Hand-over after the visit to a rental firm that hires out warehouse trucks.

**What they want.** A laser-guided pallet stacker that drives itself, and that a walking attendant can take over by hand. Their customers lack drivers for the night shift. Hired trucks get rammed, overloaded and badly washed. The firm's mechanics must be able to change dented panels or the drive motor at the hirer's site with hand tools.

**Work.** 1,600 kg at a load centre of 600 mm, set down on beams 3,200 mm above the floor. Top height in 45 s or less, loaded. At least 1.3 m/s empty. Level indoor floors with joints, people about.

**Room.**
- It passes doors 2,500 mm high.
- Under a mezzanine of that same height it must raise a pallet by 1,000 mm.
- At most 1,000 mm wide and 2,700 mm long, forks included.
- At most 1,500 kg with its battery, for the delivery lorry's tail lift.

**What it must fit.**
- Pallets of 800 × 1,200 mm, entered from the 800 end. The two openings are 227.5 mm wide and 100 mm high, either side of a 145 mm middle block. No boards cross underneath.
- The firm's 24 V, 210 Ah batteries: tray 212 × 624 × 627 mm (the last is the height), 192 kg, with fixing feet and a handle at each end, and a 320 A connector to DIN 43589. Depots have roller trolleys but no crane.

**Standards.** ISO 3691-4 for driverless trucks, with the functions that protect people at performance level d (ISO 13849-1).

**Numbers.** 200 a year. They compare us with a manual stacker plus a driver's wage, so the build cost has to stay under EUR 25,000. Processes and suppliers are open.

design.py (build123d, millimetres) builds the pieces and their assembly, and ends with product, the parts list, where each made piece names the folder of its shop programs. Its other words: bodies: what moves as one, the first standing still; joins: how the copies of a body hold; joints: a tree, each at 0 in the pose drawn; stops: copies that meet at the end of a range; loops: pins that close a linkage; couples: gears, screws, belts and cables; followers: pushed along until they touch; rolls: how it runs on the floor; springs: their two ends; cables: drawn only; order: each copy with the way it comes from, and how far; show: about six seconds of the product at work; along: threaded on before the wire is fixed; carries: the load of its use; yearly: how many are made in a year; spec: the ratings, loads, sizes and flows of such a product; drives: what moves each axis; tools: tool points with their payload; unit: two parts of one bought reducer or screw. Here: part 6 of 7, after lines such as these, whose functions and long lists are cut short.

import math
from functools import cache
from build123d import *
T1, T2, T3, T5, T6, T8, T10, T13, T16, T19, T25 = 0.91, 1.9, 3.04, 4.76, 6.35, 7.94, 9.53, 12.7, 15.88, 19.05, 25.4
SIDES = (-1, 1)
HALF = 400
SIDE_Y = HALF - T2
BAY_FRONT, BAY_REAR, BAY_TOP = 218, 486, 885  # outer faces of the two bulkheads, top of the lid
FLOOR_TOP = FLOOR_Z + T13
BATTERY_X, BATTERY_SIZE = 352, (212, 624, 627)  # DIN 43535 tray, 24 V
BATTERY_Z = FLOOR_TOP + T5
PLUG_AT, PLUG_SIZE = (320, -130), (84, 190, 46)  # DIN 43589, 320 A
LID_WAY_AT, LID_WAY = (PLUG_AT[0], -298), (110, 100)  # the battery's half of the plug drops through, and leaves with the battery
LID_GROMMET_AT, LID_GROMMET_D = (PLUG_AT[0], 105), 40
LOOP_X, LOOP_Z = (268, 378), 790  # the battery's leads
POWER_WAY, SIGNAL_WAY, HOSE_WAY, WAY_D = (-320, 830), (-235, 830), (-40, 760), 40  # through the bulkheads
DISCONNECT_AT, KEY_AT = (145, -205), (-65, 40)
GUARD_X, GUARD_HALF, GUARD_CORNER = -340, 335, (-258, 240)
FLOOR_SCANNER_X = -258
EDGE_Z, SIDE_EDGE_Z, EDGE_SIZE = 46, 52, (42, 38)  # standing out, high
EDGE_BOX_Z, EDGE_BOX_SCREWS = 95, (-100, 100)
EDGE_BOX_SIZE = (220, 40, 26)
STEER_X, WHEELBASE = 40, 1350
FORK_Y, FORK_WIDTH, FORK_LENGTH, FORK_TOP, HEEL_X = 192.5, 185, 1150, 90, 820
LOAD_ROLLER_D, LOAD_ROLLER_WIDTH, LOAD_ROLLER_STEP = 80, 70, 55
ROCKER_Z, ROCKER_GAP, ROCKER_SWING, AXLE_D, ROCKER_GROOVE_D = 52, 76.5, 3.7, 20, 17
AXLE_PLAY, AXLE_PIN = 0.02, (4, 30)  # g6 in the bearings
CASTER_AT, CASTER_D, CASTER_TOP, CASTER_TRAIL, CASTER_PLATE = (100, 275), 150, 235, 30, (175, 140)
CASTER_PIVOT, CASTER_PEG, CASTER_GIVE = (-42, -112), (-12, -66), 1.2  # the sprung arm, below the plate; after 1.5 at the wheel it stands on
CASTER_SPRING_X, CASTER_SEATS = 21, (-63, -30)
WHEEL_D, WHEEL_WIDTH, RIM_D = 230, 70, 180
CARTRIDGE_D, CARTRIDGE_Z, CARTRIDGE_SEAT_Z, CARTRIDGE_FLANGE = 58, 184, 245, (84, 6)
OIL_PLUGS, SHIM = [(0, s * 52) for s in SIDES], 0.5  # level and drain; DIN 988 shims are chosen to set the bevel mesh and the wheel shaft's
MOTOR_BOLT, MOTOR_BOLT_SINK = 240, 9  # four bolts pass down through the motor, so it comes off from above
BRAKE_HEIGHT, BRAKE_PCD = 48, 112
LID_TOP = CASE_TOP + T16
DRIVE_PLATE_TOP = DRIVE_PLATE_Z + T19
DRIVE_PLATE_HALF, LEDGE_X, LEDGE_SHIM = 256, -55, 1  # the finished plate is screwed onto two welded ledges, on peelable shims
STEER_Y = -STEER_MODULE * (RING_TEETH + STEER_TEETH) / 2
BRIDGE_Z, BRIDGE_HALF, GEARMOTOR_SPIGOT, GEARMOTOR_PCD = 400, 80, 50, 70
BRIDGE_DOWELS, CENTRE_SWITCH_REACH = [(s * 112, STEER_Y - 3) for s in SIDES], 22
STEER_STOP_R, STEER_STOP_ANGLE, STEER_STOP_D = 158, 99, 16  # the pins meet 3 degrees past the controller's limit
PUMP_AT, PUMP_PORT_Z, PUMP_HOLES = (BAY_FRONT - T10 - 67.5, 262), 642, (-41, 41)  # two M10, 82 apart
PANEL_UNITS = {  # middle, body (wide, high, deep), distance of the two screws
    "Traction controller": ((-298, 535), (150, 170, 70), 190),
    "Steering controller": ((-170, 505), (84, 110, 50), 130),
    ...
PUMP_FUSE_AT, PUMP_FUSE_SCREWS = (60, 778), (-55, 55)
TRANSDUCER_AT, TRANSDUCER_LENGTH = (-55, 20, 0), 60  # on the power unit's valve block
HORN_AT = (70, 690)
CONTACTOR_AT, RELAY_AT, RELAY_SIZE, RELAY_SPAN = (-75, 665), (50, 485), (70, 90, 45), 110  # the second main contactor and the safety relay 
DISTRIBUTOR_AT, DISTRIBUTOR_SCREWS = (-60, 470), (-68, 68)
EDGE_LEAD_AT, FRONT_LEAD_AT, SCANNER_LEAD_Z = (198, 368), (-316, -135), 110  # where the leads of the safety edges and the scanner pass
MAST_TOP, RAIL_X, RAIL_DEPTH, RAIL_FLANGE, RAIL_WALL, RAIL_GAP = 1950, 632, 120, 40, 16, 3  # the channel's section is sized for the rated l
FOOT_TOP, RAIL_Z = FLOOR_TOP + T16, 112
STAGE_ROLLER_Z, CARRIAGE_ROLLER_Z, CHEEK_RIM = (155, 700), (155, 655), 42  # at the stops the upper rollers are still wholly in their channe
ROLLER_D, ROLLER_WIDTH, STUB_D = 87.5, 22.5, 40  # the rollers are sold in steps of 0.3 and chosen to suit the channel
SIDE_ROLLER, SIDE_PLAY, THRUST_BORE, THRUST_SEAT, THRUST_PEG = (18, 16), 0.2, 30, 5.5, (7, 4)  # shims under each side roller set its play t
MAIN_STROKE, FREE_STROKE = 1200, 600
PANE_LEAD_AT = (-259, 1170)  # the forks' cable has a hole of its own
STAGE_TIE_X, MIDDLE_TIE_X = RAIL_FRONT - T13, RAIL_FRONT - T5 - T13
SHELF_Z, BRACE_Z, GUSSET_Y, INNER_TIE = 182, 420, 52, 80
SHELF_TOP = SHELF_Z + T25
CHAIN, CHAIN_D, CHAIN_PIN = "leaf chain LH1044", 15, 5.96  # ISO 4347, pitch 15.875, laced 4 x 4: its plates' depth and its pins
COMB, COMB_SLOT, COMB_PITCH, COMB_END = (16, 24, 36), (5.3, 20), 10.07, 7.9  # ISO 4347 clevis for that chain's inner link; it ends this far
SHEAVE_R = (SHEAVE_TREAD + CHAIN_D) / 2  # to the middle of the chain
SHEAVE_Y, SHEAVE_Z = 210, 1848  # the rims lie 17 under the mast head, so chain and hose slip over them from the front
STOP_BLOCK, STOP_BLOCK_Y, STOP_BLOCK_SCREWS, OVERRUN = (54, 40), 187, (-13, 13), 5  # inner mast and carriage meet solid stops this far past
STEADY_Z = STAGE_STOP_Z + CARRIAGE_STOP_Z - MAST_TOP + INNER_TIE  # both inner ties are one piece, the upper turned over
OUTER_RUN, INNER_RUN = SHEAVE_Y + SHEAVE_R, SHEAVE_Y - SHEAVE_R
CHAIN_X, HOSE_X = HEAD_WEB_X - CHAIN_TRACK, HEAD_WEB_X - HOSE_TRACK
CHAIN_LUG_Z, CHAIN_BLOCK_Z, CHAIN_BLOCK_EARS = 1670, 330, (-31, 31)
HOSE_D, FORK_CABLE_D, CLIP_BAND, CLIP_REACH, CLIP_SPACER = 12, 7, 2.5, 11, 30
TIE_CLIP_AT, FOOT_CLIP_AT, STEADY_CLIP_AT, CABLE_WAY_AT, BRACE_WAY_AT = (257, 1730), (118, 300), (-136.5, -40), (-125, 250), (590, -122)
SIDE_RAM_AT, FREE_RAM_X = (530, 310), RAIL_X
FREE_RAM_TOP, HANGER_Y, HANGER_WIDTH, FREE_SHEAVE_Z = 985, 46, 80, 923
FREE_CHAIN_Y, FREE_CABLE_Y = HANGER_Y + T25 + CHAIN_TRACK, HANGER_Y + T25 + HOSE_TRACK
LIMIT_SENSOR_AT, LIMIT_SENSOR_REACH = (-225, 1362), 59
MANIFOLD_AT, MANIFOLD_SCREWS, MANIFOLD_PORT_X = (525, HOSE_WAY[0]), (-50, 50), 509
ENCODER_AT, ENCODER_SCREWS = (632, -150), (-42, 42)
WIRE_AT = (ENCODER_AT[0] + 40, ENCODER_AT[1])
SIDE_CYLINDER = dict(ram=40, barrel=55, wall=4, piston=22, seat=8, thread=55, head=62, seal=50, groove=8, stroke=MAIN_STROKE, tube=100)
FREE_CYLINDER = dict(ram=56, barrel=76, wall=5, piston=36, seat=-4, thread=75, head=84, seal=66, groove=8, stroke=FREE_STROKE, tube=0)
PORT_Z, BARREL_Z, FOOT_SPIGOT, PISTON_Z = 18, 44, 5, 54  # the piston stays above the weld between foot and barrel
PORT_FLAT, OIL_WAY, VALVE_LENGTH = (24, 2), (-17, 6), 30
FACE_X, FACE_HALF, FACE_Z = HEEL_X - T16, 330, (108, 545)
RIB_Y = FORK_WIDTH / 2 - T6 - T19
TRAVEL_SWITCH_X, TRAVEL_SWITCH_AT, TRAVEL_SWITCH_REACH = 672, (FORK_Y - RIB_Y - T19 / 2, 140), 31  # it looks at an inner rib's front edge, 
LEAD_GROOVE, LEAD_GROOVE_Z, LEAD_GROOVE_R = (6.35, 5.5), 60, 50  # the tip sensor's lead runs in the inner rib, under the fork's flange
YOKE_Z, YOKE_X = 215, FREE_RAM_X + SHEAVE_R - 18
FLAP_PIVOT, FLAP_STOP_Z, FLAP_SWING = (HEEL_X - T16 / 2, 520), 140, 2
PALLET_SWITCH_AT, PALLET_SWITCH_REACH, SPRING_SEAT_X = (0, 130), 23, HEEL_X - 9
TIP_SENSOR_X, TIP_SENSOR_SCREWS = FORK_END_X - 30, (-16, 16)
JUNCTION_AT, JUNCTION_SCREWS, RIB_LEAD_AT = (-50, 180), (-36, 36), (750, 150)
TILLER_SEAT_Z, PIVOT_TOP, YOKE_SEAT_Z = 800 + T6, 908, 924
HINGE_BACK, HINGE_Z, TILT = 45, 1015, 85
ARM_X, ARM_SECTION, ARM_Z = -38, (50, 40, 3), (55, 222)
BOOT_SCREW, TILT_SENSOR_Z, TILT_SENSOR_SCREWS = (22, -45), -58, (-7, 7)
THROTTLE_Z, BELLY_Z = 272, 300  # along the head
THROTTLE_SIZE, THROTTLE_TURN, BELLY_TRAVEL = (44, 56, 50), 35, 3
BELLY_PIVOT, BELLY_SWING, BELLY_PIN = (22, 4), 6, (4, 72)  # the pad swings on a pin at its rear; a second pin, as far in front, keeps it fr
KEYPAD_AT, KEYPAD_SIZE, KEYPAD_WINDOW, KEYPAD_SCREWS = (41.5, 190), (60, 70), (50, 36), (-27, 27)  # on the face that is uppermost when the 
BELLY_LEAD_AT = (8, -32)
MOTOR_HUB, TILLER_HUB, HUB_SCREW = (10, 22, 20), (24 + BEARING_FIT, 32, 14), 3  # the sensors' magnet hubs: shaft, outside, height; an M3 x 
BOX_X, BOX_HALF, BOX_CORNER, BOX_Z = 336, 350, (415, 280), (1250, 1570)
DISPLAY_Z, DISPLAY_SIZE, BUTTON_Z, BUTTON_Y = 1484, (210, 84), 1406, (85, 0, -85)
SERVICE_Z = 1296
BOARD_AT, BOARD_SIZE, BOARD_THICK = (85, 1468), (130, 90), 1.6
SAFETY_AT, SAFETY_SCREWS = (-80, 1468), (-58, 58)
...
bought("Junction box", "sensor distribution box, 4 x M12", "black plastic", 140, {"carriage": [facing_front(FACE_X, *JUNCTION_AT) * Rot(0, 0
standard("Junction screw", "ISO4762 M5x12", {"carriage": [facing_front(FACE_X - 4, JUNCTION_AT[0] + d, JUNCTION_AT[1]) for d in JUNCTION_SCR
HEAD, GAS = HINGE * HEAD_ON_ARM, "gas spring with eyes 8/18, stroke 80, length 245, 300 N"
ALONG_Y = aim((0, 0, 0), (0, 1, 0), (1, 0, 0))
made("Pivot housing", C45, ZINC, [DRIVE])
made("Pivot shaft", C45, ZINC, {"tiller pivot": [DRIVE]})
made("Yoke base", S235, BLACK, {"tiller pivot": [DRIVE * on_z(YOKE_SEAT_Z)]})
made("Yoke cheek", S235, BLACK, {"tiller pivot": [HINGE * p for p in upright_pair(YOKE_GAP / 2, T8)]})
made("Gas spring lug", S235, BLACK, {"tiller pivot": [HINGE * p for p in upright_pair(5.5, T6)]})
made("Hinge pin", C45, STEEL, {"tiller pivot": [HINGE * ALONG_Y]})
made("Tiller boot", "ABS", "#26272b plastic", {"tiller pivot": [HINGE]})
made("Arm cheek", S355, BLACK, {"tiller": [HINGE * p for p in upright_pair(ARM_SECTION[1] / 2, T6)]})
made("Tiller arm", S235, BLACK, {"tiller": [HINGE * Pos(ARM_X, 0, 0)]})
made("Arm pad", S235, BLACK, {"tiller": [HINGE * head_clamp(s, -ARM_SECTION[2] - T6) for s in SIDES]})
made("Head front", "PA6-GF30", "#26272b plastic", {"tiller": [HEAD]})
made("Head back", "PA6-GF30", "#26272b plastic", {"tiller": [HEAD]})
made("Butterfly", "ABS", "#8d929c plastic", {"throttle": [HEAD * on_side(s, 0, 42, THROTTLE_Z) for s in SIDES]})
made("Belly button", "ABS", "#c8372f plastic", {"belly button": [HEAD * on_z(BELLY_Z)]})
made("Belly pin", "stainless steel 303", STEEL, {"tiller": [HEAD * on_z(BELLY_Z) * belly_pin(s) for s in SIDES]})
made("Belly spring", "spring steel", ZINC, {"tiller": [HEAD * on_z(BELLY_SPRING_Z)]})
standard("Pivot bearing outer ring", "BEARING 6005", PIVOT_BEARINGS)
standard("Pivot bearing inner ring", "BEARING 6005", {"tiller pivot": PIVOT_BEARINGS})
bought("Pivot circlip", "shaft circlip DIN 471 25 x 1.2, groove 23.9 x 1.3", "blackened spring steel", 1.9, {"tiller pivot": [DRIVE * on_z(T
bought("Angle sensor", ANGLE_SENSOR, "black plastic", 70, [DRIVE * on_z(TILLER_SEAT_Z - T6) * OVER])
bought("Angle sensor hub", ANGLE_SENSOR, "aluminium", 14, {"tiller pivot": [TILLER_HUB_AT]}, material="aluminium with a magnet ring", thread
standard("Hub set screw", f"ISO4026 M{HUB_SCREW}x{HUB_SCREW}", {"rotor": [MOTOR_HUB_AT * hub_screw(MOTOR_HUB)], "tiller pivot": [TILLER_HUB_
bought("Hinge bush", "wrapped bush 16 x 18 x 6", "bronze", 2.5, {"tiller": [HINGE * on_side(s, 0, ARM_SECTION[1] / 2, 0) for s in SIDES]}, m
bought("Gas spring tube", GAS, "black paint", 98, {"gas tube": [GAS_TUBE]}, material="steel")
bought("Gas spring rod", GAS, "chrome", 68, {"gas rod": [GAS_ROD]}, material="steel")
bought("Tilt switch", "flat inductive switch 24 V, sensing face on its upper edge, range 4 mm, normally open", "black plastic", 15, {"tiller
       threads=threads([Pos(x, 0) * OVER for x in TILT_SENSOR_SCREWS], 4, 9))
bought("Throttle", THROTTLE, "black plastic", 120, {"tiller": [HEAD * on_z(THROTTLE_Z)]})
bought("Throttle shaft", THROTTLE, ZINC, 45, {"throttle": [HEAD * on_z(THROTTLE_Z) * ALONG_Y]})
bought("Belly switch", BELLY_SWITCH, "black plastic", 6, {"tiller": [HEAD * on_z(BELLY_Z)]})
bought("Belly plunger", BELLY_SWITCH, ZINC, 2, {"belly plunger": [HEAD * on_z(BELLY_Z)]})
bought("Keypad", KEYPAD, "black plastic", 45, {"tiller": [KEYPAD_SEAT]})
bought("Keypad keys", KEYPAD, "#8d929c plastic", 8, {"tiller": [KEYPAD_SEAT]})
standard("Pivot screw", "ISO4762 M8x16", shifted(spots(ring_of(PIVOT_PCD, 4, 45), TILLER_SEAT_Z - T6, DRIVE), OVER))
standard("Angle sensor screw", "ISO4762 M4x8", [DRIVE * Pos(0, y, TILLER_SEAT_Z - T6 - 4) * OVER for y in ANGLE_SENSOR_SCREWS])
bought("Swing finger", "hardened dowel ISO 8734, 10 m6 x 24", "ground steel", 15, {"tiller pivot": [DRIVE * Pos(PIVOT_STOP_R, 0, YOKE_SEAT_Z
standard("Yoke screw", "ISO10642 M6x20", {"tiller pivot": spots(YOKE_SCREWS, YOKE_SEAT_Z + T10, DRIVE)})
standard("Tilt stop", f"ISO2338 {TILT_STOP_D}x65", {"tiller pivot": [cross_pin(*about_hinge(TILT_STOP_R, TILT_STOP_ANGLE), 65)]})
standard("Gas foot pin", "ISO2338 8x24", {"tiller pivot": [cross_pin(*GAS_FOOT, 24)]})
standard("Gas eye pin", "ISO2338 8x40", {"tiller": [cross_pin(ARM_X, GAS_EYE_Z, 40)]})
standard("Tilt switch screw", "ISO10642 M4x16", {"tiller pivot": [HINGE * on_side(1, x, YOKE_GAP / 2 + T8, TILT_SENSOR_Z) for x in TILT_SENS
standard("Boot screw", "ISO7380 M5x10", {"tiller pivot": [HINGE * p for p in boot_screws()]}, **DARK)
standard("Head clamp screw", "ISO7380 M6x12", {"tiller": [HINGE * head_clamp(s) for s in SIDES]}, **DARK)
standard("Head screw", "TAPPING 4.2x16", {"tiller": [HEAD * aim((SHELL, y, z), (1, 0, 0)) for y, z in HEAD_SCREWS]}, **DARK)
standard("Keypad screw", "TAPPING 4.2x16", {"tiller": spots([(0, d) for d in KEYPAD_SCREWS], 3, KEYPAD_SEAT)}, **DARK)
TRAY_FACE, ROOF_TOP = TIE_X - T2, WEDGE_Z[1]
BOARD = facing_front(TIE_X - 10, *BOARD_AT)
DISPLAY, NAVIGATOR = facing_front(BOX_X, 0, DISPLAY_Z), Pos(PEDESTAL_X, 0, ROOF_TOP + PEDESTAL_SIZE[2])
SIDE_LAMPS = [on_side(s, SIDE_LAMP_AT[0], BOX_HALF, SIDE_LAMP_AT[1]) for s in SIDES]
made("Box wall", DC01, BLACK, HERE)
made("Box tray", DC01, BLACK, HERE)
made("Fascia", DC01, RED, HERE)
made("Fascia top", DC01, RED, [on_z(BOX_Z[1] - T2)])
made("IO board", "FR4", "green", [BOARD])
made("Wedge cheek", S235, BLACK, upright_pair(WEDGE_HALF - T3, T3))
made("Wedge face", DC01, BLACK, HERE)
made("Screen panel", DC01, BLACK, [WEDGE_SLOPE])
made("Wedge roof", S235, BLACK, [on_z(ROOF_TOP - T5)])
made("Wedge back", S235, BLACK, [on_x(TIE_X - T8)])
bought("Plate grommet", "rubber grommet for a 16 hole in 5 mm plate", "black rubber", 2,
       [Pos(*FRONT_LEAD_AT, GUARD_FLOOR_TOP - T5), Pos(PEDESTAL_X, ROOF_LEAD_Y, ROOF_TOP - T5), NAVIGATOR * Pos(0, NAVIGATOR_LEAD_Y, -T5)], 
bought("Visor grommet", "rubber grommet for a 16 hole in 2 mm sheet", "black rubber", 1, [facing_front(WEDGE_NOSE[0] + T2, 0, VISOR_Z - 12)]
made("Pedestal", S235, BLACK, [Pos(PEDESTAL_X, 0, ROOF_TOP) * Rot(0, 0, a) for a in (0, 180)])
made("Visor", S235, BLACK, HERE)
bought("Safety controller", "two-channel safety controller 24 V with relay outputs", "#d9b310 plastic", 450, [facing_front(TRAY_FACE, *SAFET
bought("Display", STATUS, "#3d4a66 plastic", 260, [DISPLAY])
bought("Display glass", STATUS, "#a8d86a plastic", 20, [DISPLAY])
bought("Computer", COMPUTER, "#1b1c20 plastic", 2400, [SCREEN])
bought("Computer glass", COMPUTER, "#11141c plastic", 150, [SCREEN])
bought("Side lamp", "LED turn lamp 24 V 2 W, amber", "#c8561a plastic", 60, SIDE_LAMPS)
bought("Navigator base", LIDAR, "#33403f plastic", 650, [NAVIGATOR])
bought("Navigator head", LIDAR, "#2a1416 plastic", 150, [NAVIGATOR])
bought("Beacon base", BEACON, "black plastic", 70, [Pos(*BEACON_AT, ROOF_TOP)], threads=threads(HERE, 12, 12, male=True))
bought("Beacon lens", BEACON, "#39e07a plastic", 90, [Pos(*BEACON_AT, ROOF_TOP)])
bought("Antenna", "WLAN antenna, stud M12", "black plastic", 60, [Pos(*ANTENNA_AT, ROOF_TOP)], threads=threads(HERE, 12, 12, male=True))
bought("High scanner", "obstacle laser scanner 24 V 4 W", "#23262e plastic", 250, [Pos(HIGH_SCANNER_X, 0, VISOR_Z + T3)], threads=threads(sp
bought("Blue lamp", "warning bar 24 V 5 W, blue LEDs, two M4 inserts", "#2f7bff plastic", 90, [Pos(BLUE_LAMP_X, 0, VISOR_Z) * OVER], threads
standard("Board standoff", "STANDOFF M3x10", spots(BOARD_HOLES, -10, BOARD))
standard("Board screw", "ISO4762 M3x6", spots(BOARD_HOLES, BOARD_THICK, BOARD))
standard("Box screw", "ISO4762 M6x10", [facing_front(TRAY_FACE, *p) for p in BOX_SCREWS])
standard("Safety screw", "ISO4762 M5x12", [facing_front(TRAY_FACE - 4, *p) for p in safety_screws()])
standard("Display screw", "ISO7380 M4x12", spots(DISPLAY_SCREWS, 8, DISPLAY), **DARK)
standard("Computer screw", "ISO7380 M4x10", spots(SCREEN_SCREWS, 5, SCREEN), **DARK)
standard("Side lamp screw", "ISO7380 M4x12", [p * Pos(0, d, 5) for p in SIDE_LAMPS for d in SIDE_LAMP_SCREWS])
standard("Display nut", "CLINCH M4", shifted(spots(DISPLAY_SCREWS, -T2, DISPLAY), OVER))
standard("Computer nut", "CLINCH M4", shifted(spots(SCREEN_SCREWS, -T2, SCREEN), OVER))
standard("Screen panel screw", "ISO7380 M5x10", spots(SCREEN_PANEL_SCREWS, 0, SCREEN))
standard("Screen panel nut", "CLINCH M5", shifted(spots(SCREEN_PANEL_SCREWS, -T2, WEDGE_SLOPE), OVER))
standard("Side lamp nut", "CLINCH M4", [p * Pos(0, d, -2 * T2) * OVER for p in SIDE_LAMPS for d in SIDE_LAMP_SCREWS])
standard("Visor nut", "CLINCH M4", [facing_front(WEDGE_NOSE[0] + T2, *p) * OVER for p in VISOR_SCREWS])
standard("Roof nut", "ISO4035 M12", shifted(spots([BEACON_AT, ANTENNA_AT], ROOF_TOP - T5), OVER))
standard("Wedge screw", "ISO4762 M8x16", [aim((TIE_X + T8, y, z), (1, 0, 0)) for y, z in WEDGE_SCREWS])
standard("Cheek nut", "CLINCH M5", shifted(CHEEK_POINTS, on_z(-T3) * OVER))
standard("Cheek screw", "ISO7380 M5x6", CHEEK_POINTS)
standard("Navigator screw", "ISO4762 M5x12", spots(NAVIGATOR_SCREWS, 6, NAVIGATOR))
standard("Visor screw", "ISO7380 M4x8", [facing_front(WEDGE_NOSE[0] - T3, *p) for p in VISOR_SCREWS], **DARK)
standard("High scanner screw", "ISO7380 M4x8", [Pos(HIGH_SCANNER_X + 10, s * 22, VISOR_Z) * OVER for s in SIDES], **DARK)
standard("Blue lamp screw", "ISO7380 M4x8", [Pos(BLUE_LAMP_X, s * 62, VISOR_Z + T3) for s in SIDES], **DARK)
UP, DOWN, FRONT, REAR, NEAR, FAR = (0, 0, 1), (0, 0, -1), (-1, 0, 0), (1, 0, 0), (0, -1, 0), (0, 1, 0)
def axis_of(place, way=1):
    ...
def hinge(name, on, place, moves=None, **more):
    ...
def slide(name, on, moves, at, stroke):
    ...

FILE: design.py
JOINTS = [
    hinge("steering", "frame", DRIVE * on_z(LID_TOP), range=[-90, 90]), hinge("steering shaft", "frame", STEER_SHAFT * on_z(BRIDGE_Z)),
    hinge("traction", "steering", WHEEL, "wheel"), hinge("bevel shaft", "steering", UPRIGHT * on_z(CARTRIDGE_Z)), hinge("rotor", "steering", ROTOR * on_z(LID_TOP)),
    slide("main lift", "frame", "middle mast", [RAIL_X, 0, STAGE_ROLLER_Z[0]], MAIN_STROKE), slide("inner stage", "middle mast", "inner mast", [RAIL_X, 0, STAGE_ROLLER_Z[0]], MAIN_STROKE + OVERRUN),
    slide("free lift", "inner mast", "crosshead", [FREE_RAM_X, 0, FREE_RAM_TOP], FREE_STROKE), slide("forks", "inner mast", "carriage", [RAIL_X, 0, CARRIAGE_ROLLER_Z[0]], 2 * FREE_STROKE + OVERRUN),
    hinge("flap", "carriage", aim((FLAP_PIVOT[0], 0, FLAP_PIVOT[1]), FAR), range=[0, FLAP_SWING]),
    hinge("tiller swing", "frame", DRIVE * on_z(PIVOT_TOP), "tiller pivot", range=[-90, 90]), hinge("tiller tilt", "tiller pivot", HINGE * aim((0, 0, 0), NEAR), "tiller", range=[0, TILT], holds_by=["Gas spring tube-1", "Gas spring rod-1"]),
    # The throttle and the belly switch don't keep a setting: springs inside the two units bring them back to 0
    hinge("throttle", "tiller", HEAD * on_z(THROTTLE_Z) * ALONG_Y, range=[-THROTTLE_TURN, THROTTLE_TURN], holds_by=["Throttle-1", "Throttle shaft-1"]),
    hinge("belly button", "tiller", HEAD * on_z(BELLY_Z) * belly_pin(1) * OVER, range=[0, BELLY_SWING]),
    {"name": "belly plunger", "type": "slide", "on": "tiller", "moves": "belly plunger", "at": list((HEAD * on_z(BELLY_Z)).position), "axis": axis_of(HEAD, -1), "range": [0, BELLY_TRAVEL]},
    hinge("gas rod", "tiller pivot", GAS_ROD * Pos(GAS_LENGTH, 0, 0)),
    {"name": "gas tube", "type": "slide", "on": "gas rod", "moves": "gas tube", "at": list(GAS_TUBE.position), "axis": list(GAS_LINE.normalized()), "range": [0, 72]},
    *[hinge(f"rocker {k + 1}", "frame", p * ALONG_Y, range=[-ROCKER_SWING, ROCKER_SWING]) for k, p in enumerate(ROCKERS)], *[hinge(f"load roller {k + 1}", f"rocker {k // 2 + 1}", p) for k, p in enumerate(LOAD_ROLLERS)],
    *[hinge(f"caster {k + 1}", "frame", p) for k, p in enumerate(CASTERS)], *[hinge(f"caster wheel {k + 1}", f"caster arm {k + 1}", p) for k, p in enumerate(CASTER_AXLES)],
    *[hinge(f"caster arm {k + 1}", f"caster {k + 1}", p * across(CASTER_PIVOT) * OVER, range=[0, CASTER_GIVE], holds_by=[f"Caster spring-{k + 1}", f"Caster arm-{k + 1}"]) for k, p in enumerate(CASTERS)],
    *[hinge(f"mast roller {k + 1}", body, p) for k, (body, p) in enumerate(PLACES["Roller stub"])], *[hinge(f"sheave {k + 1}", body, p) for k, (body, p) in enumerate(PLACES["Sheave stub"])],
    *[hinge(f"side roller {k + 1}", body, p * SIDE_ROLLER_AXLE) for k, (body, p) in enumerate(PLACES["Roller stub"])],
]


# Chains, hoses and cables


def lead(d, *legs, finish="black rubber", radius=None):
    """Each leg is a body and the corners that the lead follows on it; between two legs it hangs free."""
    through = []
    for body, *corners in legs if isinstance(tuple(legs[0])[0], str) else [("frame", *legs)]:
        points = [Vector(c) for c in corners]
        steps = [b - a for a, b in zip(points, points[1:])]
        ways = [s.normalized() for s in steps]
        turns = [0, *(math.tan(math.radians(a.get_angle(b)) / 2) for a, b in zip(ways, ways[1:])), 0]
        room = [s.length / max(a + b, 1e-6) for s, a, b in zip(steps, turns, turns[1:])]
        marks = [(points[0], ways[0])]
        for k in range(1, len(steps)):
            reach = min(radius or 4.5 * d, room[k - 1], room[k]) * turns[k]
            marks += [(points[k] - ways[k - 1] * reach, ways[k - 1]), (points[k] + ways[k] * reach, ways[k])]
        marks.append((points[-1], ways[-1]))
        through += [[body, [round(c, 2) for c in p], [round(c, 4) for c in w]] for k, (p, w) in enumerate(marks) if k == 0 or (p - marks[k - 1][0]).length > 0.5]
    return {"d": d, "finish": finish, "through": through}


def over_head_sheave(x, side):
    outer, inner, top = side * OUTER_RUN, side * INNER_RUN, SHEAVE_Z + SHEAVE_R
    return "middle mast", (x, outer, SHEAVE_Z), (x, outer, top), (x, inner, top), (x, inner, SHEAVE_Z)


def over_crosshead(y):
    front, rear, top = FREE_RAM_X - SHEAVE_R, FREE_RAM_X + SHEAVE_R, FREE_SHEAVE_Z + SHEAVE_R
    return "crosshead", (front, y, FREE_SHEAVE_Z), (front, y, top), (rear, y, top), (rear, y, FREE_SHEAVE_Z)


def in_clip(clip, d, z):
    """On the upright line through a P-clip's loop."""
    x, y, _ = (clip * Pos(d / 2 + CLIP_REACH, 0, d / 2 + CLIP_BAND)).position
    return x, y, z


def chain(k, sheave):
    """A leaf chain from its adjuster's comb to its anchor's, with an inner link at each end."""
    (a, low), (b, high) = PLACES["Chain adjuster"][k], PLACES["Chain anchor"][k]
    run = lead(CHAIN_D, (a, *(low.position + (0, 0, z) for z in (COMB[2], 60))), sheave, (b, *(high.position + (0, 0, z) for z in (60, COMB[2]))), finish="blackened steel", radius=SHEAVE_R)
    return {"bought": f"{CHAIN}, ISO 4347, least breaking load 66.7 kN", **run}


POWER_LEAD_D = 15  # 70 mm2


def terminal(name, dy, dz, out=0):
    """On the face of a unit of the controller panel, or that far in front of it."""
    (y, z), (_, _, deep), _ = PANEL_UNITS[name]
    return PANEL_FACE - deep - out, y + dy, z + dz


def leaving(name, dy, dz, out):
    return terminal(name, dy, dz), terminal(name, dy, dz, out)


def reaching(name, dy, dz, out):
    return leaving(name, dy, dz, out)[::-1]


def pump_fuse(dy, out=0):
    return BAY_FRONT - PANEL_UNITS["Main fuse"][1][2] - out, PUMP_FUSE_AT[0] + dy, PUMP_FUSE_AT[1]


def second_contactor(dz, out):
    return [(BAY_FRONT - PANEL_UNITS["Main contactor"][1][2] - d, CONTACTOR_AT[0], CONTACTOR_AT[1] + dz) for d in (out, 0)]


def relay_plug(k, out):
    return [(BAY_FRONT - RELAY_SIZE[2] - d, RELAY_AT[0] + (k % 4 - 1.5) * 16, RELAY_AT[1] + (0.5 - k // 4) * 50) for d in (out, 0)]


def signal_plug(x, y, z):
    """The way along the bulkhead into the traction controller's plug."""
    return (x, y, z), (x, PANEL_UNITS["Traction controller"][0][0] + PANEL_UNITS["Traction controller"][1][0] / 2, z)


def distributor_port(k, out=22):
    x, y, z = BAY_FRONT - 30, DISTRIBUTOR_AT[0] + (k % 2 - 0.5) * 24, DISTRIBUTOR_AT[1] + (k // 2 - 1.5) * 28
    return (x - out, y, z), (x, y, z)


def plug_lead(side):
    """From the plug down through the lid, under the trunks and forward through the bulkhead, one lead above the other."""
    (x, y), z, (way_y, way_z), step = LID_GROMMET_AT, BAY_TOP + PLUG_SIZE[2] / 2, POWER_WAY, side * (POWER_LEAD_D + 1) / 2
    start = PLUG_AT[1] + PLUG_SIZE[1] / 2
    return ((x - side * 18, start, z), (x - side * 18, start + 20, z), (x - step, y - 65, z + 28), (x - step, y, z + 28), (x - step, y, 800 + step), (x - step, 0, 800 + step),
            (BAY_FRONT + 58, -150, 800 + step), (BAY_FRONT + 58, -245, 800 + step), (BAY_FRONT + 58, way_y, way_z + step))


def battery_lead(side):
    """Its slack hangs in a loop over the near side."""
    (x, y), z, out, grow = PLUG_AT, BAY_TOP + PLUG_SIZE[2] / 2, -HALF - POWER_LEAD_D, -side * (POWER_LEAD_D + 2) / 2
    down, up, low, post_at = LOOP_X[0] - grow, LOOP_X[1] + grow, LOOP_Z - grow, (BATTERY_X + grow, LID_WAY_AT[1])
    return lead(POWER_LEAD_D, (*post_at, BATTERY_Z + BATTERY_SIZE[2]), (*post_at, z + 15), (up, out, z + 15), (up, out, low), (down, out, low), (down, out, z),
                (x + side * 18, y - PLUG_SIZE[1] / 2 - 20, z), (x + side * 18, y - PLUG_SIZE[1] / 2, z))


def trunk(dx, dy):
    """Through both bulkheads and up into the control box."""
    (y, z), (x1, y1) = SIGNAL_WAY, HARNESS_AT
    return (522, y + dy, z), (522, y + dy, 910), (x1 + dx, y1 + dy, 1020)


BOARD_PLUGS = {"supply": (42, -33), "forks": (12, -33), "height": (-14, -33), "limit": (-40, -33), "safety": (42, 33), "display": (16, 33), "computer": (-12, 33), "lamps": (-40, 33), "buttons": (-56, 0)}

def board_plug(name, out, dy=0):
    x, y = BOARD_PLUGS[name]
    return [(BOARD * Pos(x, y + dy, BOARD_THICK + z)).position for z in (out, 0)]


def computer_plug(y, out=45):
    return [(SCREEN * Pos(-y, 0, -SCREEN_BODY[2] - z)).position for z in (out, 0)]


def at_hinge(*points):
    return [(HINGE * Pos(p)).position for p in points]


def in_head(*points):
    return "tiller", *((HEAD * Pos(p)).position for p in points)


def fork_lead(side):
    """From the junction box into the rib's groove, which it leaves inside the fork's nose."""
    (x, z), rib, start, high = RIB_LEAD_AT, FORK_Y - RIB_Y - T19, JUNCTION_AT[0] + side * 12, JUNCTION_AT[1] + 12
    outside, y = side * (rib - 3), side * (rib + LEAD_GROOVE[1] / 2)
    return lead(4, ("carriage", (FACE_X - 26, start, high), (x + 10, start, high), (x, outside, high), (x, outside, z), (x, y, z - 24),
                    *((x + LEAD_GROOVE_R + dx, y, LEAD_GROOVE_Z + LEAD_GROOVE_R + dz) for dx, dz in ring_of(2 * LEAD_GROOVE_R, 24, 180)[:7]),
                    (RIB_END_X + 15, y, LEAD_GROOVE_Z), (TIP_SENSOR_X - 45, side * FORK_Y, FORK_TOP - 16), (TIP_SENSOR_X - 20, side * FORK_Y, FORK_TOP - 16)))


def edge_lead(side):
    (x, y), z = EDGE_LEAD_AT, DRIVE_PLATE_TOP + 19
    port = distributor_port((side + 1) // 2)
    return lead(4, (x, side * SIDE_Y, SIDE_EDGE_Z), (x, side * y, SIDE_EDGE_Z), (x, side * y, z), (x - 20, port[0][1] + side * 30, z), (port[0][0], port[0][1], z + 15), *port)


def hose_end(c):
    return cylinder_port(c).position.X + VALVE_LENGTH


MOTOR_SIDE, HOSE_Z, CENTRE_PORT_Z = STEER_X - 70.5, FOOT_TOP + PORT_Z, SHELF_TOP + PORT_Z
PUMP_STUDS = [(PUMP_AT[0] + s * 14, PUMP_AT[1] - 90, PUMP_PORT_Z + 118) for s in SIDES]
CABLES = [
    # Lift chains and hoses: each is drawn as a round cable
    # The hose over the sheave is thermoplastic, SAE 100R18 DN6, 210 bar, and bends to 35. With the keepers off it is laid in with its ends on; a clip holds it on each side
    *[chain(k, over_head_sheave(CHAIN_X, s)) for k, s in enumerate(SIDES)], *[chain(k + 2, over_crosshead(s * FREE_CHAIN_Y)) for k, s in enumerate(SIDES)],
    lead(13, (PUMP_AT[0] + 30, PUMP_AT[1] - 99, PUMP_PORT_Z), (PUMP_AT[0] + 30, 125, PUMP_PORT_Z), (145, *HOSE_WAY), (MANIFOLD_AT[0], *HOSE_WAY), (*MANIFOLD_AT, FLOOR_TOP + 76)),
    *[lead(HOSE_D, (SIDE_RAM_AT[0], MANIFOLD_AT[1] + s * 44, HOSE_Z), (SIDE_RAM_AT[0], s * (SIDE_RAM_AT[1] - hose_end(SIDE_CYLINDER)), HOSE_Z)) for s in SIDES],
    lead(HOSE_D, ("frame", (MANIFOLD_PORT_X, MANIFOLD_AT[1] + 44, HOSE_Z), *(in_clip(TIE_CLIPS[1], HOSE_D, z) for z in (HOSE_Z, TIE_CLIP_AT[1] + 20))), over_head_sheave(HOSE_X, 1),
         ("inner mast", *(in_clip(FOOT_CLIPS[1], HOSE_D, z) for z in (CHAIN_BLOCK_Z + 45, CENTRE_PORT_Z)), (STAGE_TIE_X - CLIP_SPACER - 10, 0, CENTRE_PORT_Z), (FREE_RAM_X - hose_end(FREE_CYLINDER), 0, CENTRE_PORT_Z)), radius=SHEAVE_R),
    lead(1, *[(body, *((*WIRE_AT, z + dz) for dz in (0, 6))) for body, z in (("frame", FLOOR_TOP + 84), ("carriage", YOKE_Z - 14))], finish="steel"),  # the height encoder pays it out
    # Battery circuit; behind the pump's fuse the leads are of 35 mm2
    *[battery_lead(s) for s in SIDES],
    lead(POWER_LEAD_D, *plug_lead(-1), (120, POWER_WAY[0], POWER_WAY[1] - 8), *reaching("Main fuse", 0, 33, 56)),
    lead(POWER_LEAD_D, *plug_lead(1), (72, POWER_WAY[0], POWER_WAY[1] + 8), *reaching("Traction controller", -30, 70, 70)),
    lead(POWER_LEAD_D, *leaving("Main fuse", 0, -33, 90), (86, -216, 664), *second_contactor(-22, 46), finish="red rubber"),
    lead(POWER_LEAD_D, *second_contactor(22, 52)[::-1], (67, -204, 696), *reaching("Main contactor", 0, 22, 69), finish="red rubber"),
    lead(POWER_LEAD_D, *leaving("Main contactor", -16, -10, 52), *reaching("Traction controller", -60, 68, 46), finish="red rubber"),
    lead(POWER_LEAD_D, (162, -335, 740), (162, -335, 788), (162, -130, 788), (137, -40, 785), (137, PUMP_FUSE_AT[0] - 33, PUMP_FUSE_AT[1]), pump_fuse(-33), finish="red rubber"),
    lead(11, pump_fuse(33), pump_fuse(33, 36), PUMP_STUDS[1], finish="red rubber"),
    lead(11, *leaving("Traction controller", -30, 52, 95), (60, -240, 730), (PUMP_STUDS[0][0] - 6, -100, PUMP_STUDS[0][2] - 4), PUMP_STUDS[0]),
    # Traction motor: three phases of 25 mm2, brake and encoder, with a free loop over the steering axis
    *[lead(9, ("steering", (MOTOR_SIDE, 24 * k, TERMINAL_Z), (MOTOR_SIDE, 24 * k, 600)), ("frame", (STEER_X + 5, 11 * k, 705), (95 + 11 * k, 11 * k, 705), (95 + 11 * k, -268 + 30 * k, 705),
           *reaching("Traction controller", 30 + 30 * k, 70, 47 - 11 * k)), finish="orange rubber") for k in (-1, 0, 1)],
    lead(5, ("steering", (STEER_X - 46, 0, MOTOR_TOP + BRAKE_HEIGHT), (STEER_X - 46, 0, 605)), ("frame", (STEER_X + 10, -4, 685), (122, -4, 685), (122, 40, 685), *relay_plug(6, 28))),
    lead(5, ("steering", (STEER_X - 17, 0, MOTOR_TOP + BRAKE_HEIGHT + 26), (STEER_X - 17, 0, 620)), ("frame", (STEER_X + 25, 4, 672), (168, 4, 672), *signal_plug(168, 4, 592))),
    lead(4, ("steering", (STEER_X - 17, -6, MOTOR_TOP + BRAKE_HEIGHT + 26), (STEER_X - 17, -6, 620)), ("frame", (STEER_X + 25, -12, 660), (134, -30, 660), *distributor_port(2, 54))),
    # Steering
    lead(7, *leaving("Main contactor", 14, 2, 25), *reaching("Steering fuse", 0, 14, 63), finish="red rubber"),
    lead(7, *leaving("Steering fuse", 0, -14, 62), *reaching("Steering controller", -32, 30, 36), finish="red rubber"),
    lead(7, *leaving("Traction controller", 55, -70, 34), *reaching("Steering controller", 0, -40, 54)),
    lead(8, *leaving("Steering controller", -20, 40, 45), (116, -165, 680), (STEER_X + 8, STEER_Y - 10, 680), (STEER_X + 8, STEER_Y - 10, BRIDGE_Z + T5 + GEARMOTOR_LENGTH)),
    lead(5, *leaving("Steering controller", 10, 40, 30), (131, STEER_Y + 10, 665), (STEER_X - 5, STEER_Y + 10, 665), (STEER_X - 5, STEER_Y + 10, BRIDGE_Z + T5 + GEARMOTOR_LENGTH)),
    lead(4, (STEER_X, STEER_STOP_R, DRIVE_PLATE_TOP + 25), (STEER_X, STEER_STOP_R, 420), (65, 118, 420), (135, 60, 420), (135, -142, 420), *reaching("Steering controller", 28, -40, 27)),
    lead(4, (STEER_X + 22, 0, 790), (115, 0, 790), (130, -138, 790), *reaching("Steering controller", 32, 40, 22)),
    # CAN bus, from the traction controller to the IO board
    lead(4, *leaving("Traction controller", 62, -30, 18), *reaching("Steering controller", -28, 0, 38)),
    lead(4, *leaving("Steering controller", -6, 22, 52), (108, -190, 600), (116, -205, 720), (108, SIGNAL_WAY[0], SIGNAL_WAY[1] - 11), (160, SIGNAL_WAY[0], SIGNAL_WAY[1] - 11), (533, SIGNAL_WAY[0], SIGNAL_WAY[1] - 11), (533, SIGNAL_WAY[0], 915),
         (HARNESS_AT[0] + 13, HARNESS_AT[1], 1030), (HARNESS_AT[0] + 13, HARNESS_AT[1], 1275), (466, SAFETY_AT[0] - 30, 1275), (466, SAFETY_AT[0] - 30, SAFETY_AT[1] - 48)),
    lead(4, (466, SAFETY_AT[0] + 55, 1446), (466, -5, 1446), (450, 12, 1440), (450, BOARD_AT[0] - 42, 1443), board_plug("supply", 0, 8)[1]),
    # Tiller: the belly switch and the keypad join the throttle's twelve cores, which run through the arm and the hollow pivot
    lead(2, in_head(*((BELLY_LEAD_AT[0], y, z) for y, z in ((-10, BELLY_Z - 12.65), (BELLY_LEAD_AT[1], BELLY_Z - 12.65), (BELLY_LEAD_AT[1], THROTTLE_Z - 50), (-16, THROTTLE_Z - 50), (-16, THROTTLE_Z - 36)))), radius=6),
    lead(4, in_head((KEYPAD_AT[0] - 20, 14, KEYPAD_AT[1]), (6, 14, KEYPAD_AT[1]), (6, 14, THROTTLE_Z - 36))),
    lead(6, ("tiller", (HEAD * on_z(THROTTLE_Z - 36)).position, (HEAD * on_z(110)).position, *at_hinge((ARM_X - 13, -12.5, 255), (ARM_X - 13, -12.5, ARM_Z[0] - 5))),
         ("tiller pivot", (STEER_X, -2.5, YOKE_SEAT_Z + 14), (STEER_X, -2.5, 780)), ("frame", (STEER_X, -2.5, 765), (STEER_X, -2.5, 738), (178, 12, 738), *signal_plug(178, 12, 592))),
    lead(3, ("tiller pivot", *at_hinge((-12, 21, TILT_SENSOR_Z - 8), (-HINGE_BACK - 4, 23, TILT_SENSOR_Z - 8), (-HINGE_BACK, 3.5, TILT_SENSOR_Z - 10)), (STEER_X, 3.5, 780)),
         ("frame", (STEER_X, 3.5, 765), (STEER_X, 3.5, 745), (184, 20, 745), *signal_plug(184, 20, 584))),
    # Horn, valve, pump contactor, pressure transducer, converter, the key's feeds and the handset's socket
    lead(4, (BAY_FRONT - 28, HORN_AT[0] - 42, HORN_AT[1]), (BAY_FRONT - 28, -30, HORN_AT[1]), *signal_plug(BAY_FRONT - 28, -30, 592)),
    lead(5, (PUMP_AT[0] - 22, PUMP_AT[1] - 112, PUMP_PORT_Z), (PUMP_AT[0] - 22, 128, PUMP_PORT_Z), *relay_plug(7, 18)),
    lead(5, (PUMP_AT[0], PUMP_AT[1] - 105, PUMP_PORT_Z + 80), (PUMP_AT[0], 135, PUMP_PORT_Z + 80), *relay_plug(3, 18)),
    lead(4, *[(PUMP * facing_front(*TRANSDUCER_AT) * on_z(TRANSDUCER_LENGTH + z)).position for z in (0, 20)], (10, 180, PUMP_PORT_Z), *signal_plug(144, 90, 568)),
    lead(5, *leaving("Main fuse", -8, -18, 20), *reaching("Control fuse", 0, 12, 30), finish="red rubber"),
    lead(5, *leaving("Control fuse", 0, -12, 45), *reaching("Converter", -25, 33, 24), finish="red rubber"),
    lead(5, *leaving("Traction controller", 68, 60, 26), *reaching("Converter", -25, -50, 51)),
    lead(5, on_crown(*KEY_AT, 45).position, (*KEY_AT, 775), (KEY_AT[0], -100, 775), (110, -110, 775), (185, -195, 775), (185, -195, 740)),
    lead(4, (on_crown(*KEY_AT, 45) * Pos(-6, 0)).position, (KEY_AT[0] - 6, KEY_AT[1], 760), (KEY_AT[0] - 6, -70, 760), (45, -190, 640), *reaching("Traction controller", 60, 20, 16), finish="red rubber"),
    lead(4, *leaving("Traction controller", 62, -48, 18), *reaching("Steering controller", -28, -18, 38), finish="red rubber"),
    lead(4, *[(HANDSET * on_z(-z)).position for z in (45, 68)], (-60, -120, 740), (50, -205, 615), *reaching("Traction controller", 60, 5, 16)),
    # Safety circuit
    lead(6, (FLOOR_SCANNER_X + 52, 4, SCANNER_LEAD_Z - 6), (-141, 4, SCANNER_LEAD_Z - 6), (-141, 4, 445), (-60, 105, 445), (110, 105, 445), *distributor_port(3, 30)),
    lead(4, (GUARD_X, FRONT_LEAD_AT[1], EDGE_Z), (*FRONT_LEAD_AT, EDGE_Z), (*FRONT_LEAD_AT, EDGE_BOX_Z), (FRONT_LEAD_AT[0], -EDGE_BOX_SIZE[0] / 2, EDGE_BOX_Z)),
    lead(4, (GUARD_X + T3 + EDGE_BOX_SIZE[2], -90, EDGE_BOX_Z), (-185, -90, EDGE_BOX_Z), (-185, -4, SCANNER_LEAD_Z - 4), (-141, -4, SCANNER_LEAD_Z - 4), (-141, -4, 455),
         (-60, 97, 455), (110, 97, 455), *distributor_port(5, 30)),
    *[edge_lead(s) for s in SIDES],
    lead(5, on_crown(*DISCONNECT_AT, 45).position, on_crown(*DISCONNECT_AT, 130).position, (160, -121, 620), *distributor_port(6, 18)),
    lead(4, (on_crown(*KEY_AT, 45) * Pos(6, 0)).position, (KEY_AT[0] + 6, KEY_AT[1], 768), (KEY_AT[0] + 6, -60, 768), (112, -60, 768), (120, -48, 640), *distributor_port(7, 66)),
    lead(6, *distributor_port(4, 20)[::-1], *relay_plug(4, 22)),
    lead(5, *relay_plug(2, 24)[::-1], (200, 10, 630), (200, -30, 700), (200, -100, 782), (200, -260, 782), (185, -325, 782), (185, -325, 740)),
    lead(5, *relay_plug(1, 27)[::-1], (BAY_FRONT - 18, 0, 600), *[(BAY_FRONT - 18, CONTACTOR_AT[0] + dy, CONTACTOR_AT[1] - 20) for dy in (55, 28)]),
    lead(7, *relay_plug(0, 22)[::-1], *signal_plug(148, -40, 554)),
    lead(5, *relay_plug(5, 18)[::-1], (146, 0, 467), *reaching("Steering controller", 28, -20, 16)),
    lead(9, (BAY_FRONT - 15, DISTRIBUTOR_AT[0] - 25, 515), (BAY_FRONT - 15, -112, 550), (190, -112, 765), (170, SIGNAL_WAY[0] - 6, SIGNAL_WAY[1]), *trunk(-4, -6), (HARNESS_AT[0] - 4, HARNESS_AT[1] - 6, 1320),
         (HARNESS_AT[0] - 4, SAFETY_AT[0] - 30, 1320), (HARNESS_AT[0] - 4, SAFETY_AT[0] - 30, SAFETY_AT[1] - 48)),
    *[lead(4, (STOPS[k + 1] * on_z(-45)).position, (STOPS[k + 1] * on_z(-65)).position, (430, s * 200, 1345), (430, SAFETY_AT[0] + s * 12, 1345), (430, SAFETY_AT[0] + s * 12, SAFETY_AT[1] - 48)) for k, s in enumerate(SIDES)],
    lead(6, (450, SAFETY_AT[0] + 55, 1480), (450, 5, 1480), *board_plug("safety", 32)),
    lead(3, *[(BUTTONS[0] * Pos(0, -6, -z)).position for z in (45, 58)], (394, 40, 1385), (424, SAFETY_AT[0] + 35, 1385), (424, SAFETY_AT[0] + 35, SAFETY_AT[1] - 48)),
    lead(5, *[(SERVICE * on_z(-z)).position for z in (45, 62)], (476, -255, SERVICE_Z), (476, SAFETY_AT[0] - 42, SERVICE_Z), (476, SAFETY_AT[0] - 42, SAFETY_AT[1] - 48)),
    lead(4, (TRAVEL_SWITCH_X - 25, *TRAVEL_SWITCH_AT), (582, *TRAVEL_SWITCH_AT), (582, TRAVEL_SWITCH_AT[0], FLOOR_TOP + 4), (582, -222, FLOOR_TOP + 4), (511, -222, FLOOR_TOP + 4), (511, -222, 950),
         (HARNESS_AT[0] + 4, HARNESS_AT[1] + 11, 1030), (HARNESS_AT[0] + 4, HARNESS_AT[1] + 11, 1282), (462, SAFETY_AT[0] + 25, 1282), (462, SAFETY_AT[0] + 25, SAFETY_AT[1] - 48)),
    # Control box
    lead(9, *leaving("Converter", 10, 50, 45), (121, SIGNAL_WAY[0] + 6, SIGNAL_WAY[1]), *trunk(-4, 6), (HARNESS_AT[0] - 4, HARNESS_AT[1] + 6, 1305), (436, BOARD_AT[0] - 42, 1305), *board_plug("supply", 42)),
    lead(5, (ENCODER_AT[0] - 40, ENCODER_AT[1], FLOOR_TOP + 11), (503, ENCODER_AT[1], FLOOR_TOP + 11), (503, -222, FLOOR_TOP + 11), (503, -222, 930), (HARNESS_AT[0] + 6, HARNESS_AT[1] + 5, 1030),
         (HARNESS_AT[0] + 6, HARNESS_AT[1] + 5, 1290), (452, BOARD_AT[0] + 14, 1290), *board_plug("height", 26)),
    lead(4, (TRAY_FACE - 20, *LIMIT_SENSOR_AT), (TRAY_FACE - 42, *LIMIT_SENSOR_AT), (456, BOARD_AT[0] + 40, LIMIT_SENSOR_AT[1]), *board_plug("limit", 22)),
    lead(5, (BOX_X + 30, 20, DISPLAY_Z), (BOX_X + 60, 20, DISPLAY_Z), *board_plug("display", 40)),
    *[lead(3, (p * on_z(-45)).position, (p * on_z(-62)).position, (405, 141, 1420 + 5 * k), *board_plug("buttons", 40, 5 * k - 5)) for k, p in enumerate(BUTTONS)],
    *[lead(4, p.position, (p * on_z(-40)).position, (430, s * 230, 1548), (430, BOARD_AT[0] + 40 + s * 30, 1548), *board_plug("lamps", 30, 2 * s)) for s, p in zip(SIDES, SIDE_LAMPS)],
    # Mast head
    lead(9, *board_plug("computer", 36)[::-1], (*RISER_AT, 1505), (*RISER_AT, 1835), *computer_plug(120, 55)),
    lead(6, *computer_plug(90)[::-1], (PEDESTAL_X, ROOF_LEAD_Y, 1875), (PEDESTAL_X, ROOF_LEAD_Y, 2060), (PEDESTAL_X, NAVIGATOR_LEAD_Y, 2110),
         *[(NAVIGATOR * Pos(0, y, 34)).position for y in (NAVIGATOR_LEAD_Y, 52)]),
    lead(5, (*BEACON_AT, ROOF_TOP - 12), (*BEACON_AT, 1860), *computer_plug(-110)), lead(5, (*ANTENNA_AT, ROOF_TOP - 12), (*ANTENNA_AT, 1850), *computer_plug(-80)),
    lead(4, (HIGH_SCANNER_X + 16, -2.5, VISOR_Z + T3), (HIGH_SCANNER_X + 16, -2.5, VISOR_Z - 13), (350, -2.5, VISOR_Z - 13), *computer_plug(-40)),
    lead(4, (BLUE_LAMP_X + 13, 2.5, VISOR_Z - 12), (350, 2.5, VISOR_Z - 12), *computer_plug(40)),
    # Forks: the cable runs over both sheaves, beside the chains
    lead(FORK_CABLE_D, ("frame", *board_plug("forks", 32)[::-1], (446, BOARD_AT[0] - 12, 1335), (456, SAFETY_AT[0], 1335), (HARNESS_AT[0] + 6, HARNESS_AT[1] - 4, 1335), (HARNESS_AT[0] + 6, HARNESS_AT[1] - 4, PANE_LEAD_AT[1]),
                        *(in_clip(TIE_CLIPS[0], FORK_CABLE_D, z) for z in (PANE_LEAD_AT[1], TIE_CLIP_AT[1] + 20))),
         over_head_sheave(HOSE_X, -1),
         ("inner mast", *(in_clip(FOOT_CLIPS[0], FORK_CABLE_D, z) for z in (CHAIN_BLOCK_Z + 45, CABLE_WAY_AT[1])), (*BRACE_WAY_AT, CABLE_WAY_AT[1]), (*BRACE_WAY_AT, BRACE_Z + 60),
          *(in_clip(STEADY_CLIP, FORK_CABLE_D, z) for z in (STEADY_Z - 90, STEADY_Z + T25))),
         over_crosshead(-FREE_CABLE_Y),
         ("carriage", *(in_clip(CARRIAGE_CLIP, FORK_CABLE_D, z) for z in (YOKE_Z + T25, JUNCTION_AT[1] - 8)), (700, -FREE_CABLE_Y + 10, JUNCTION_AT[1] - 8), (735, JUNCTION_AT[0] - 12, JUNCTION_AT[1]),
          (FACE_X - 26, JUNCTION_AT[0] - 12, JUNCTION_AT[1])), radius=SHEAVE_R),
    *[fork_lead(s) for s in SIDES],
    lead(4, ("carriage", (FACE_X - 25, *PALLET_SWITCH_AT), (FACE_X - 50, *PALLET_SWITCH_AT), (FACE_X - 50, JUNCTION_AT[0] + 14, JUNCTION_AT[1]), (FACE_X - 26, JUNCTION_AT[0] + 14, JUNCTION_AT[1]))),
]

if __name__ == "__main__":
    assembly = Compound(children=[
        *placed(make_floor_plate(), "Floor plate"),  # Floor plate
        *placed(make_front_bulkhead(), "Front bulkhead"),  # Front bulkhead
        *placed(make_rear_bulkhead(), "Rear bulkhead"),  # Rear bulkhead
        *placed(make_side_plate(), "Side plate"),  # Side plate
        *placed(make_skirt(), "Skirt"),  # Skirt
        *placed(make_drive_ledge(), "Drive ledge"),  # Drive ledge
        *placed(make_drive_plate(), "Drive plate"),  # Drive plate
        *placed(ring(13, 30, LEDGE_SHIM), "Drive plate shim"),  # Drive plate shim
        *hardware("Drive plate screw"),  # Drive plate screw
        *placed(make_caster_shelf(), "Caster shelf"),  # Caster shelf
        *placed(make_tiller_bracket(), "Tiller bracket"),  # Tiller bracket
        *placed(make_hood_tab(), "Hood tab"),  # Hood tab
        *placed(make_hood_insert(), "Hood insert"),  # Hood insert
        *placed(make_leg(), "Leg"),  # Leg
        *placed(make_middle_bearer(), "Middle bearer"),  # Middle bearer
        *placed(make_side_bearer(), "Side bearer"),  # Side bearer
        *placed(make_switch_post(), "Switch post"),  # Switch post
        *placed(make_leg_cheek(), "Leg cheek"),  # Leg cheek
        *placed(make_leg_nose(), "Leg nose"),  # Leg nose
        *placed(grommet(WAY_D, T8), "Way grommet"),  # Way grommet
        *placed(make_rocker_plate(), "Rocker plate"),  # Rocker plate
        *placed(make_roller_axle(), "Roller axle"),  # Roller axle
        *placed(spring_pin(*AXLE_PIN), "Axle pin"),  # Axle pin
        *placed(make_rocker_pin(), "Rocker pin"),  # Rocker pin
        *hardware("Rocker set screw"),  # Rocker set screw
        *placed(wheel_tyre(LOAD_ROLLER_D, 28.66, LOAD_ROLLER_WIDTH), "Load roller"),  # Load roller
        *placed(make_roller_core(), "Load roller core"),  # Load roller core
        *placed(make_caster_plate(), "Caster plate"),  # Caster plate
        *placed(make_caster_fork(), "Caster fork"),  # Caster fork
        *placed(make_caster_arm(), "Caster arm"),  # Caster arm
        *placed(ring(16, 32, CASTER_SEATS[1] - CASTER_SEATS[0]), "Caster spring"),  # Caster spring
        *placed(wheel_tyre(CASTER_D, 20.06, 50), "Caster wheel"),  # Caster wheel
        *placed(make_caster_shim(), "Caster shim"),  # Caster shim
        *hardware("Caster screw"),  # Caster screw
        *placed(make_gear_case(), "Gear case"),  # Gear case
        *placed(make_gear_lid(), "Gear lid"),  # Gear lid
        *placed(make_gear_cover(), "Gear cover"),  # Gear cover
        *placed(make_cartridge(), "Cartridge"),  # Cartridge
        *placed(make_wheel_shaft(), "Wheel shaft"),  # Wheel shaft
        *placed(make_shaft_washer(), "Shaft washer"),  # Shaft washer
        *placed(make_wheel_hub(), "Wheel hub"),  # Wheel hub
        *placed(make_spur_wheel(), "Spur wheel"),  # Spur wheel
        *placed(make_motor_pinion(), "Motor pinion"),  # Motor pinion
        *placed(make_ring_gear(), "Ring gear"),  # Ring gear
        *placed(make_steering_pinion(), "Steering pinion"),  # Steering pinion
        *placed(make_steering_bridge(), "Steering bridge"),  # Steering bridge
        *placed(wheel_tyre(WHEEL_D, RIM_D, WHEEL_WIDTH), "Drive tyre"),  # Drive tyre
        *placed(make_bevel_crown(), "Bevel crown"),  # Bevel crown
        *placed(make_bevel_pinion(), "Bevel pinion"),  # Bevel pinion
        *placed(cup(30207), "Wheel bearing cup"),  # Wheel bearing cup
        *placed(cone(30207), "Wheel bearing cone"),  # Wheel bearing cone
        *placed(cup(30206), "Cover bearing cup"),  # Cover bearing cup
        *placed(cone(30206), "Cover bearing cone"),  # Cover bearing cone
        *placed(cup(30204), "Pinion bearing cup"),  # Pinion bearing cup
        *placed(cone(30204), "Pinion bearing cone"),  # Pinion bearing cone
        *placed(lip_seal(40, 62, 7), "Shaft seal"),  # Shaft seal
        *placed(o_ring(130, 2.5), "Cover O-ring"),  # Cover O-ring
        *placed(make_oil_plug(), "Oil plug"),  # Oil plug
        *placed(ring(12.2, 16, 1.5), "Oil plug seal"),  # Oil plug seal
        *placed(ring(50, 61.9, SHIM), "Cover shim"),  # Cover shim
        *placed(ring(35.1, 45, SHIM), "Crown shim"),  # Crown shim
        *placed(ring(20.1, 28, SHIM), "Pinion shim"),  # Pinion shim
        *placed(make_spur_nut(), "Spur nut"),  # Spur nut
        *placed(key(10, 8, 40), "Crown key"),  # Crown key
        *placed(key(6, 6, 20), "Spur key"),  # Spur key
        *placed(circlip(13.4, 1, 2.2), "Pinion circlip"),  # Pinion circlip
        *placed(make_traction_motor(), "Traction motor"),  # Traction motor
        *placed(make_motor_rotor(), "Motor rotor"),  # Motor rotor
        *placed(make_brake_body(), "Brake body"),  # Brake body
        *placed(make_brake_disc(), "Brake disc"),  # Brake disc
        *placed(ring_sensor(22.1, 50, 26, 64), "Motor encoder"),  # Motor encoder
        *placed(sensor_hub(MOTOR_HUB), "Encoder hub"),  # Encoder hub
        *placed(make_slewing_outer(), "Slewing outer ring"),  # Slewing outer ring
        *placed(make_slewing_inner(), "Slewing inner ring"),  # Slewing inner ring

        *placed(make_steering_motor(), "Steering motor"),  # Steering motor
        *placed(make_steering_output(), "Steering output"),  # Steering output
        *placed(barrel_sensor(CENTRE_SWITCH_REACH, 25), "Centre switch"),  # Centre switch
        *hardware("Lid screw"),  # Lid screw
        *hardware("Lid dowel"),  # Lid dowel
        *placed(fastener(f"ISO4762 M8x{MOTOR_BOLT}"), "Motor screw"),  # Motor screw
        *hardware("Cartridge screw"),  # Cartridge screw
        *hardware("Gear cover screw"),  # Gear cover screw
        *hardware("Shaft screw"),  # Shaft screw
        *hardware("Wheel screw"),  # Wheel screw
        *hardware("Brake screw"),  # Brake screw
        *hardware("Encoder screw"),  # Encoder screw
        *hardware("Ring gear screw"),  # Ring gear screw
        *hardware("Slewing screw"),  # Slewing screw
        *hardware("Steering finger"),  # Steering finger
        *hardware("Steering stop"),  # Steering stop
        *hardware("Gearmotor screw"),  # Gearmotor screw
        *hardware("Pinion set screw"),  # Pinion set screw
        *hardware("Bridge screw"),  # Bridge screw
        *hardware("Bridge dowel"),  # Bridge dowel
        *placed(make_power_unit(), "Power unit"),  # Power unit
        *placed(make_transducer(), "Pressure transducer"),  # Pressure transducer
        *placed(make_pump_spacer(), "Pump spacer"),  # Pump spacer
        *hardware("Pump screw"),  # Pump screw
        *placed(make_controller_panel(), "Controller panel"),  # Controller panel
        *placed(panel_unit("Traction controller"), "Traction controller"),  # Traction controller
        *placed(panel_unit("Steering controller"), "Steering controller"),  # Steering controller
        *placed(panel_unit("Converter"), "Converter"),  # Converter
        *placed(panel_unit("Main contactor"), "Main contactor"),  # Main contactor
        *placed(panel_unit("Main fuse"), "Main fuse"),  # Main fuse
        *placed(panel_unit("Steering fuse"), "Steering fuse"),  # Steering fuse
        *placed(panel_unit("Control fuse"), "Control fuse"),  # Control fuse
        *placed(panel_unit("Main fuse"), "Pump fuse"),  # Pump fuse
        *hardware("Pump fuse screw"),  # Pump fuse screw
        *hardware("Unit screw"),  # Unit screw
        *hardware("Panel screw"),  # Panel screw
        *placed(flanged_unit(RELAY_SIZE, RELAY_SPAN, 5), "Safety relay"),  # Safety relay
        *hardware("Cutout screw"),  # Cutout screw
        *placed(make_horn(), "Horn"),  # Horn
        *placed(flanged_unit((50, 120, 30), 136, 5), "Distributor"),  # Distributor
        *hardware("Distributor screw"),  # Distributor screw
        *placed(make_slide_strip(), "Slide strip"),  # Slide strip
        *hardware("Strip screw"),  # Strip screw
        *placed(make_battery(), "Battery"),  # Battery
        *hardware("Battery screw"),  # Battery screw
        *placed(make_battery_plug(), "Battery plug"),  # Battery plug
        *placed(make_battery_socket(), "Battery socket"),  # Battery socket
        *placed(make_edge_trim(), "Edge trim"),  # Edge trim
        *hardware("Plug screw"),  # Plug screw
        *hardware("Plug nut"),  # Plug nut
        *placed(make_front_cover(), "Front cover"),  # Front cover
        *placed(make_hood(), "Hood"),  # Hood
        *placed(make_battery_door(), "Battery door"),  # Battery door
        *placed(make_battery_lid(), "Battery lid"),  # Battery lid
        *placed(make_nameplate(), "Nameplate"),  # Nameplate
        *hardware("Front cover screw"),  # Front cover screw
        *hardware("Hood washer"),  # Hood washer
        *hardware("Hump screw"),  # Hump screw
        *hardware("Deck screw"),  # Deck screw
        *hardware("Door screw"),  # Door screw
        *hardware("Battery lid screw"),  # Battery lid screw
        *placed(grommet(LID_GROMMET_D, T2), "Sheet grommet"),  # Sheet grommet
        *placed(button_body(11), "Stop button body"),  # Stop button body
        *placed(make_mushroom(), "Stop button head"),  # Stop button head
        *placed(make_key_switch(), "Key switch"),  # Key switch
        *placed(button_body(14), "Service socket"),  # Service socket
        *placed(make_handset_socket(), "Handset socket"),  # Handset socket
        *placed(button_body(9), "Reset button"),  # Reset button
        *placed(button_body(9), "Pause button"),  # Pause button
        *placed(button_body(9), "Start button"),  # Start button
        *placed(make_panel_nut(), "Panel nut"),  # Panel nut
        *placed(make_guard_wall(), "Guard wall"),  # Guard wall
        *placed(make_guard_floor(), "Guard floor"),  # Guard floor
        *placed(make_guard_lug(), "Guard lug"),  # Guard lug
        *placed(make_guard_top(), "Guard top"),  # Guard top
        *hardware("Guard screw"),  # Guard screw
        *placed(make_floor_scanner(), "Floor scanner"),  # Floor scanner
        *hardware("Floor scanner screw"),  # Floor scanner screw
        *placed(make_front_edge(), "Front edge"),  # Front edge
        *placed(make_side_edge(), "Side edge"),  # Side edge
        *hardware("Front edge screw"),  # Front edge screw
        *hardware("Front edge nut"),  # Front edge nut
        *placed(block_sensor(EDGE_BOX_SIZE, [(y, 0) for y in EDGE_BOX_SCREWS], 5), "Edge box"),  # Edge box
        *hardware("Edge box screw"),  # Edge box screw
        *hardware("Side edge screw"),  # Side edge screw
        *placed(make_marker(), "Marker"),  # Marker
        *placed(make_outer_rail(), "Outer rail"),  # Outer rail
        *placed(make_stage_rail(), "Stage rail"),  # Stage rail
        *placed(make_mast_foot(), "Mast foot"),  # Mast foot
        *placed(make_mast_block(), "Mast block"),  # Mast block
        *placed(make_mast_shim(), "Mast shim"),  # Mast shim
        *placed(make_lower_tie(), "Lower tie"),  # Lower tie
        *placed(make_upper_tie(), "Upper tie"),  # Upper tie
        *placed(make_cover_tab(), "Cover tab"),  # Cover tab
        *placed(make_chain_post(), "Chain post"),  # Chain post
        *placed(make_chain_lug(), "Chain lug"),  # Chain lug
        *placed(make_middle_tie(), "Middle tie"),  # Middle tie
        *placed(make_tie_spacer(), "Tie spacer"),  # Tie spacer
        *placed(make_limit_flag(), "Limit flag"),  # Limit flag
        *placed(make_mast_head(), "Mast head"),  # Mast head
        *placed(make_head_web(), "Head web"),  # Head web
        *placed(make_head_gusset(), "Head gusset"),  # Head gusset
        *placed(make_gusset_spacer(), "Gusset spacer"),  # Gusset spacer
        *placed(make_inner_foot_tie(), "Inner foot tie"),  # Inner foot tie
        *placed(make_inner_tie(), "Inner tie"),  # Inner tie
        *placed(make_stop_block(), "Stop block"),  # Stop block
        *placed(make_cylinder_shelf(), "Cylinder shelf"),  # Cylinder shelf
        *placed(make_shelf_brace(), "Shelf brace"),  # Shelf brace
        *placed(make_shelf_gusset(), "Shelf gusset"),  # Shelf gusset
        *placed(make_cylinder_steady(), "Cylinder steady"),  # Cylinder steady
        *placed(make_chain_block(), "Chain block"),  # Chain block
        *placed(make_roller_stub(), "Roller stub"),  # Roller stub
        *placed(make_sheave_stub(), "Sheave stub"),  # Sheave stub
        *placed(make_sheave(), "Sheave"),  # Sheave
        *placed(make_crosshead(), "Crosshead"),  # Crosshead
        *placed(make_sheave_hanger(), "Sheave hanger"),  # Sheave hanger
        *placed(make_near_mast_cover(), "Near mast cover"),  # Near mast cover
        *placed(make_far_mast_cover(), "Far mast cover"),  # Far mast cover
        *placed(make_mast_guard(), "Mast guard"),  # Mast guard
        *hardware("Mast guard nut"),  # Mast guard nut
        *hardware("Mast guard washer"),  # Mast guard washer
        *hardware("Mast guard screw"),  # Mast guard screw
        *placed(make_mast_roller(), "Mast roller"),  # Mast roller
        *placed(ring(STUB_D, 52, ROLLER_SEAT[1], 0.5), "Mast roller inner ring"),  # Mast roller inner ring
        *placed(make_side_roller_carrier(), "Side roller carrier"),  # Side roller carrier
        *placed(ring(8.06, *SIDE_ROLLER, 0.5), "Side roller"),  # Side roller
        *placed(ring(20.1, 28, SHIM), "Side roller shim"),  # Side roller shim
        *placed(outer_ring(30, 62, 23.8), "Sheave bearing outer ring"),  # Sheave bearing outer ring
        *placed(inner_ring(30, 62, 23.8), "Sheave bearing inner ring"),  # Sheave bearing inner ring
        *placed(circlip(ROLLER_GROOVE[0], 1.75, 4.4), "Roller circlip"),  # Roller circlip
        *placed(circlip(SHEAVE_GROOVE[0], 1.5, 3.5), "Sheave circlip"),  # Sheave circlip
        *placed(circlip(65, 2, 5, inside=True), "Sheave bore circlip"),  # Sheave bore circlip
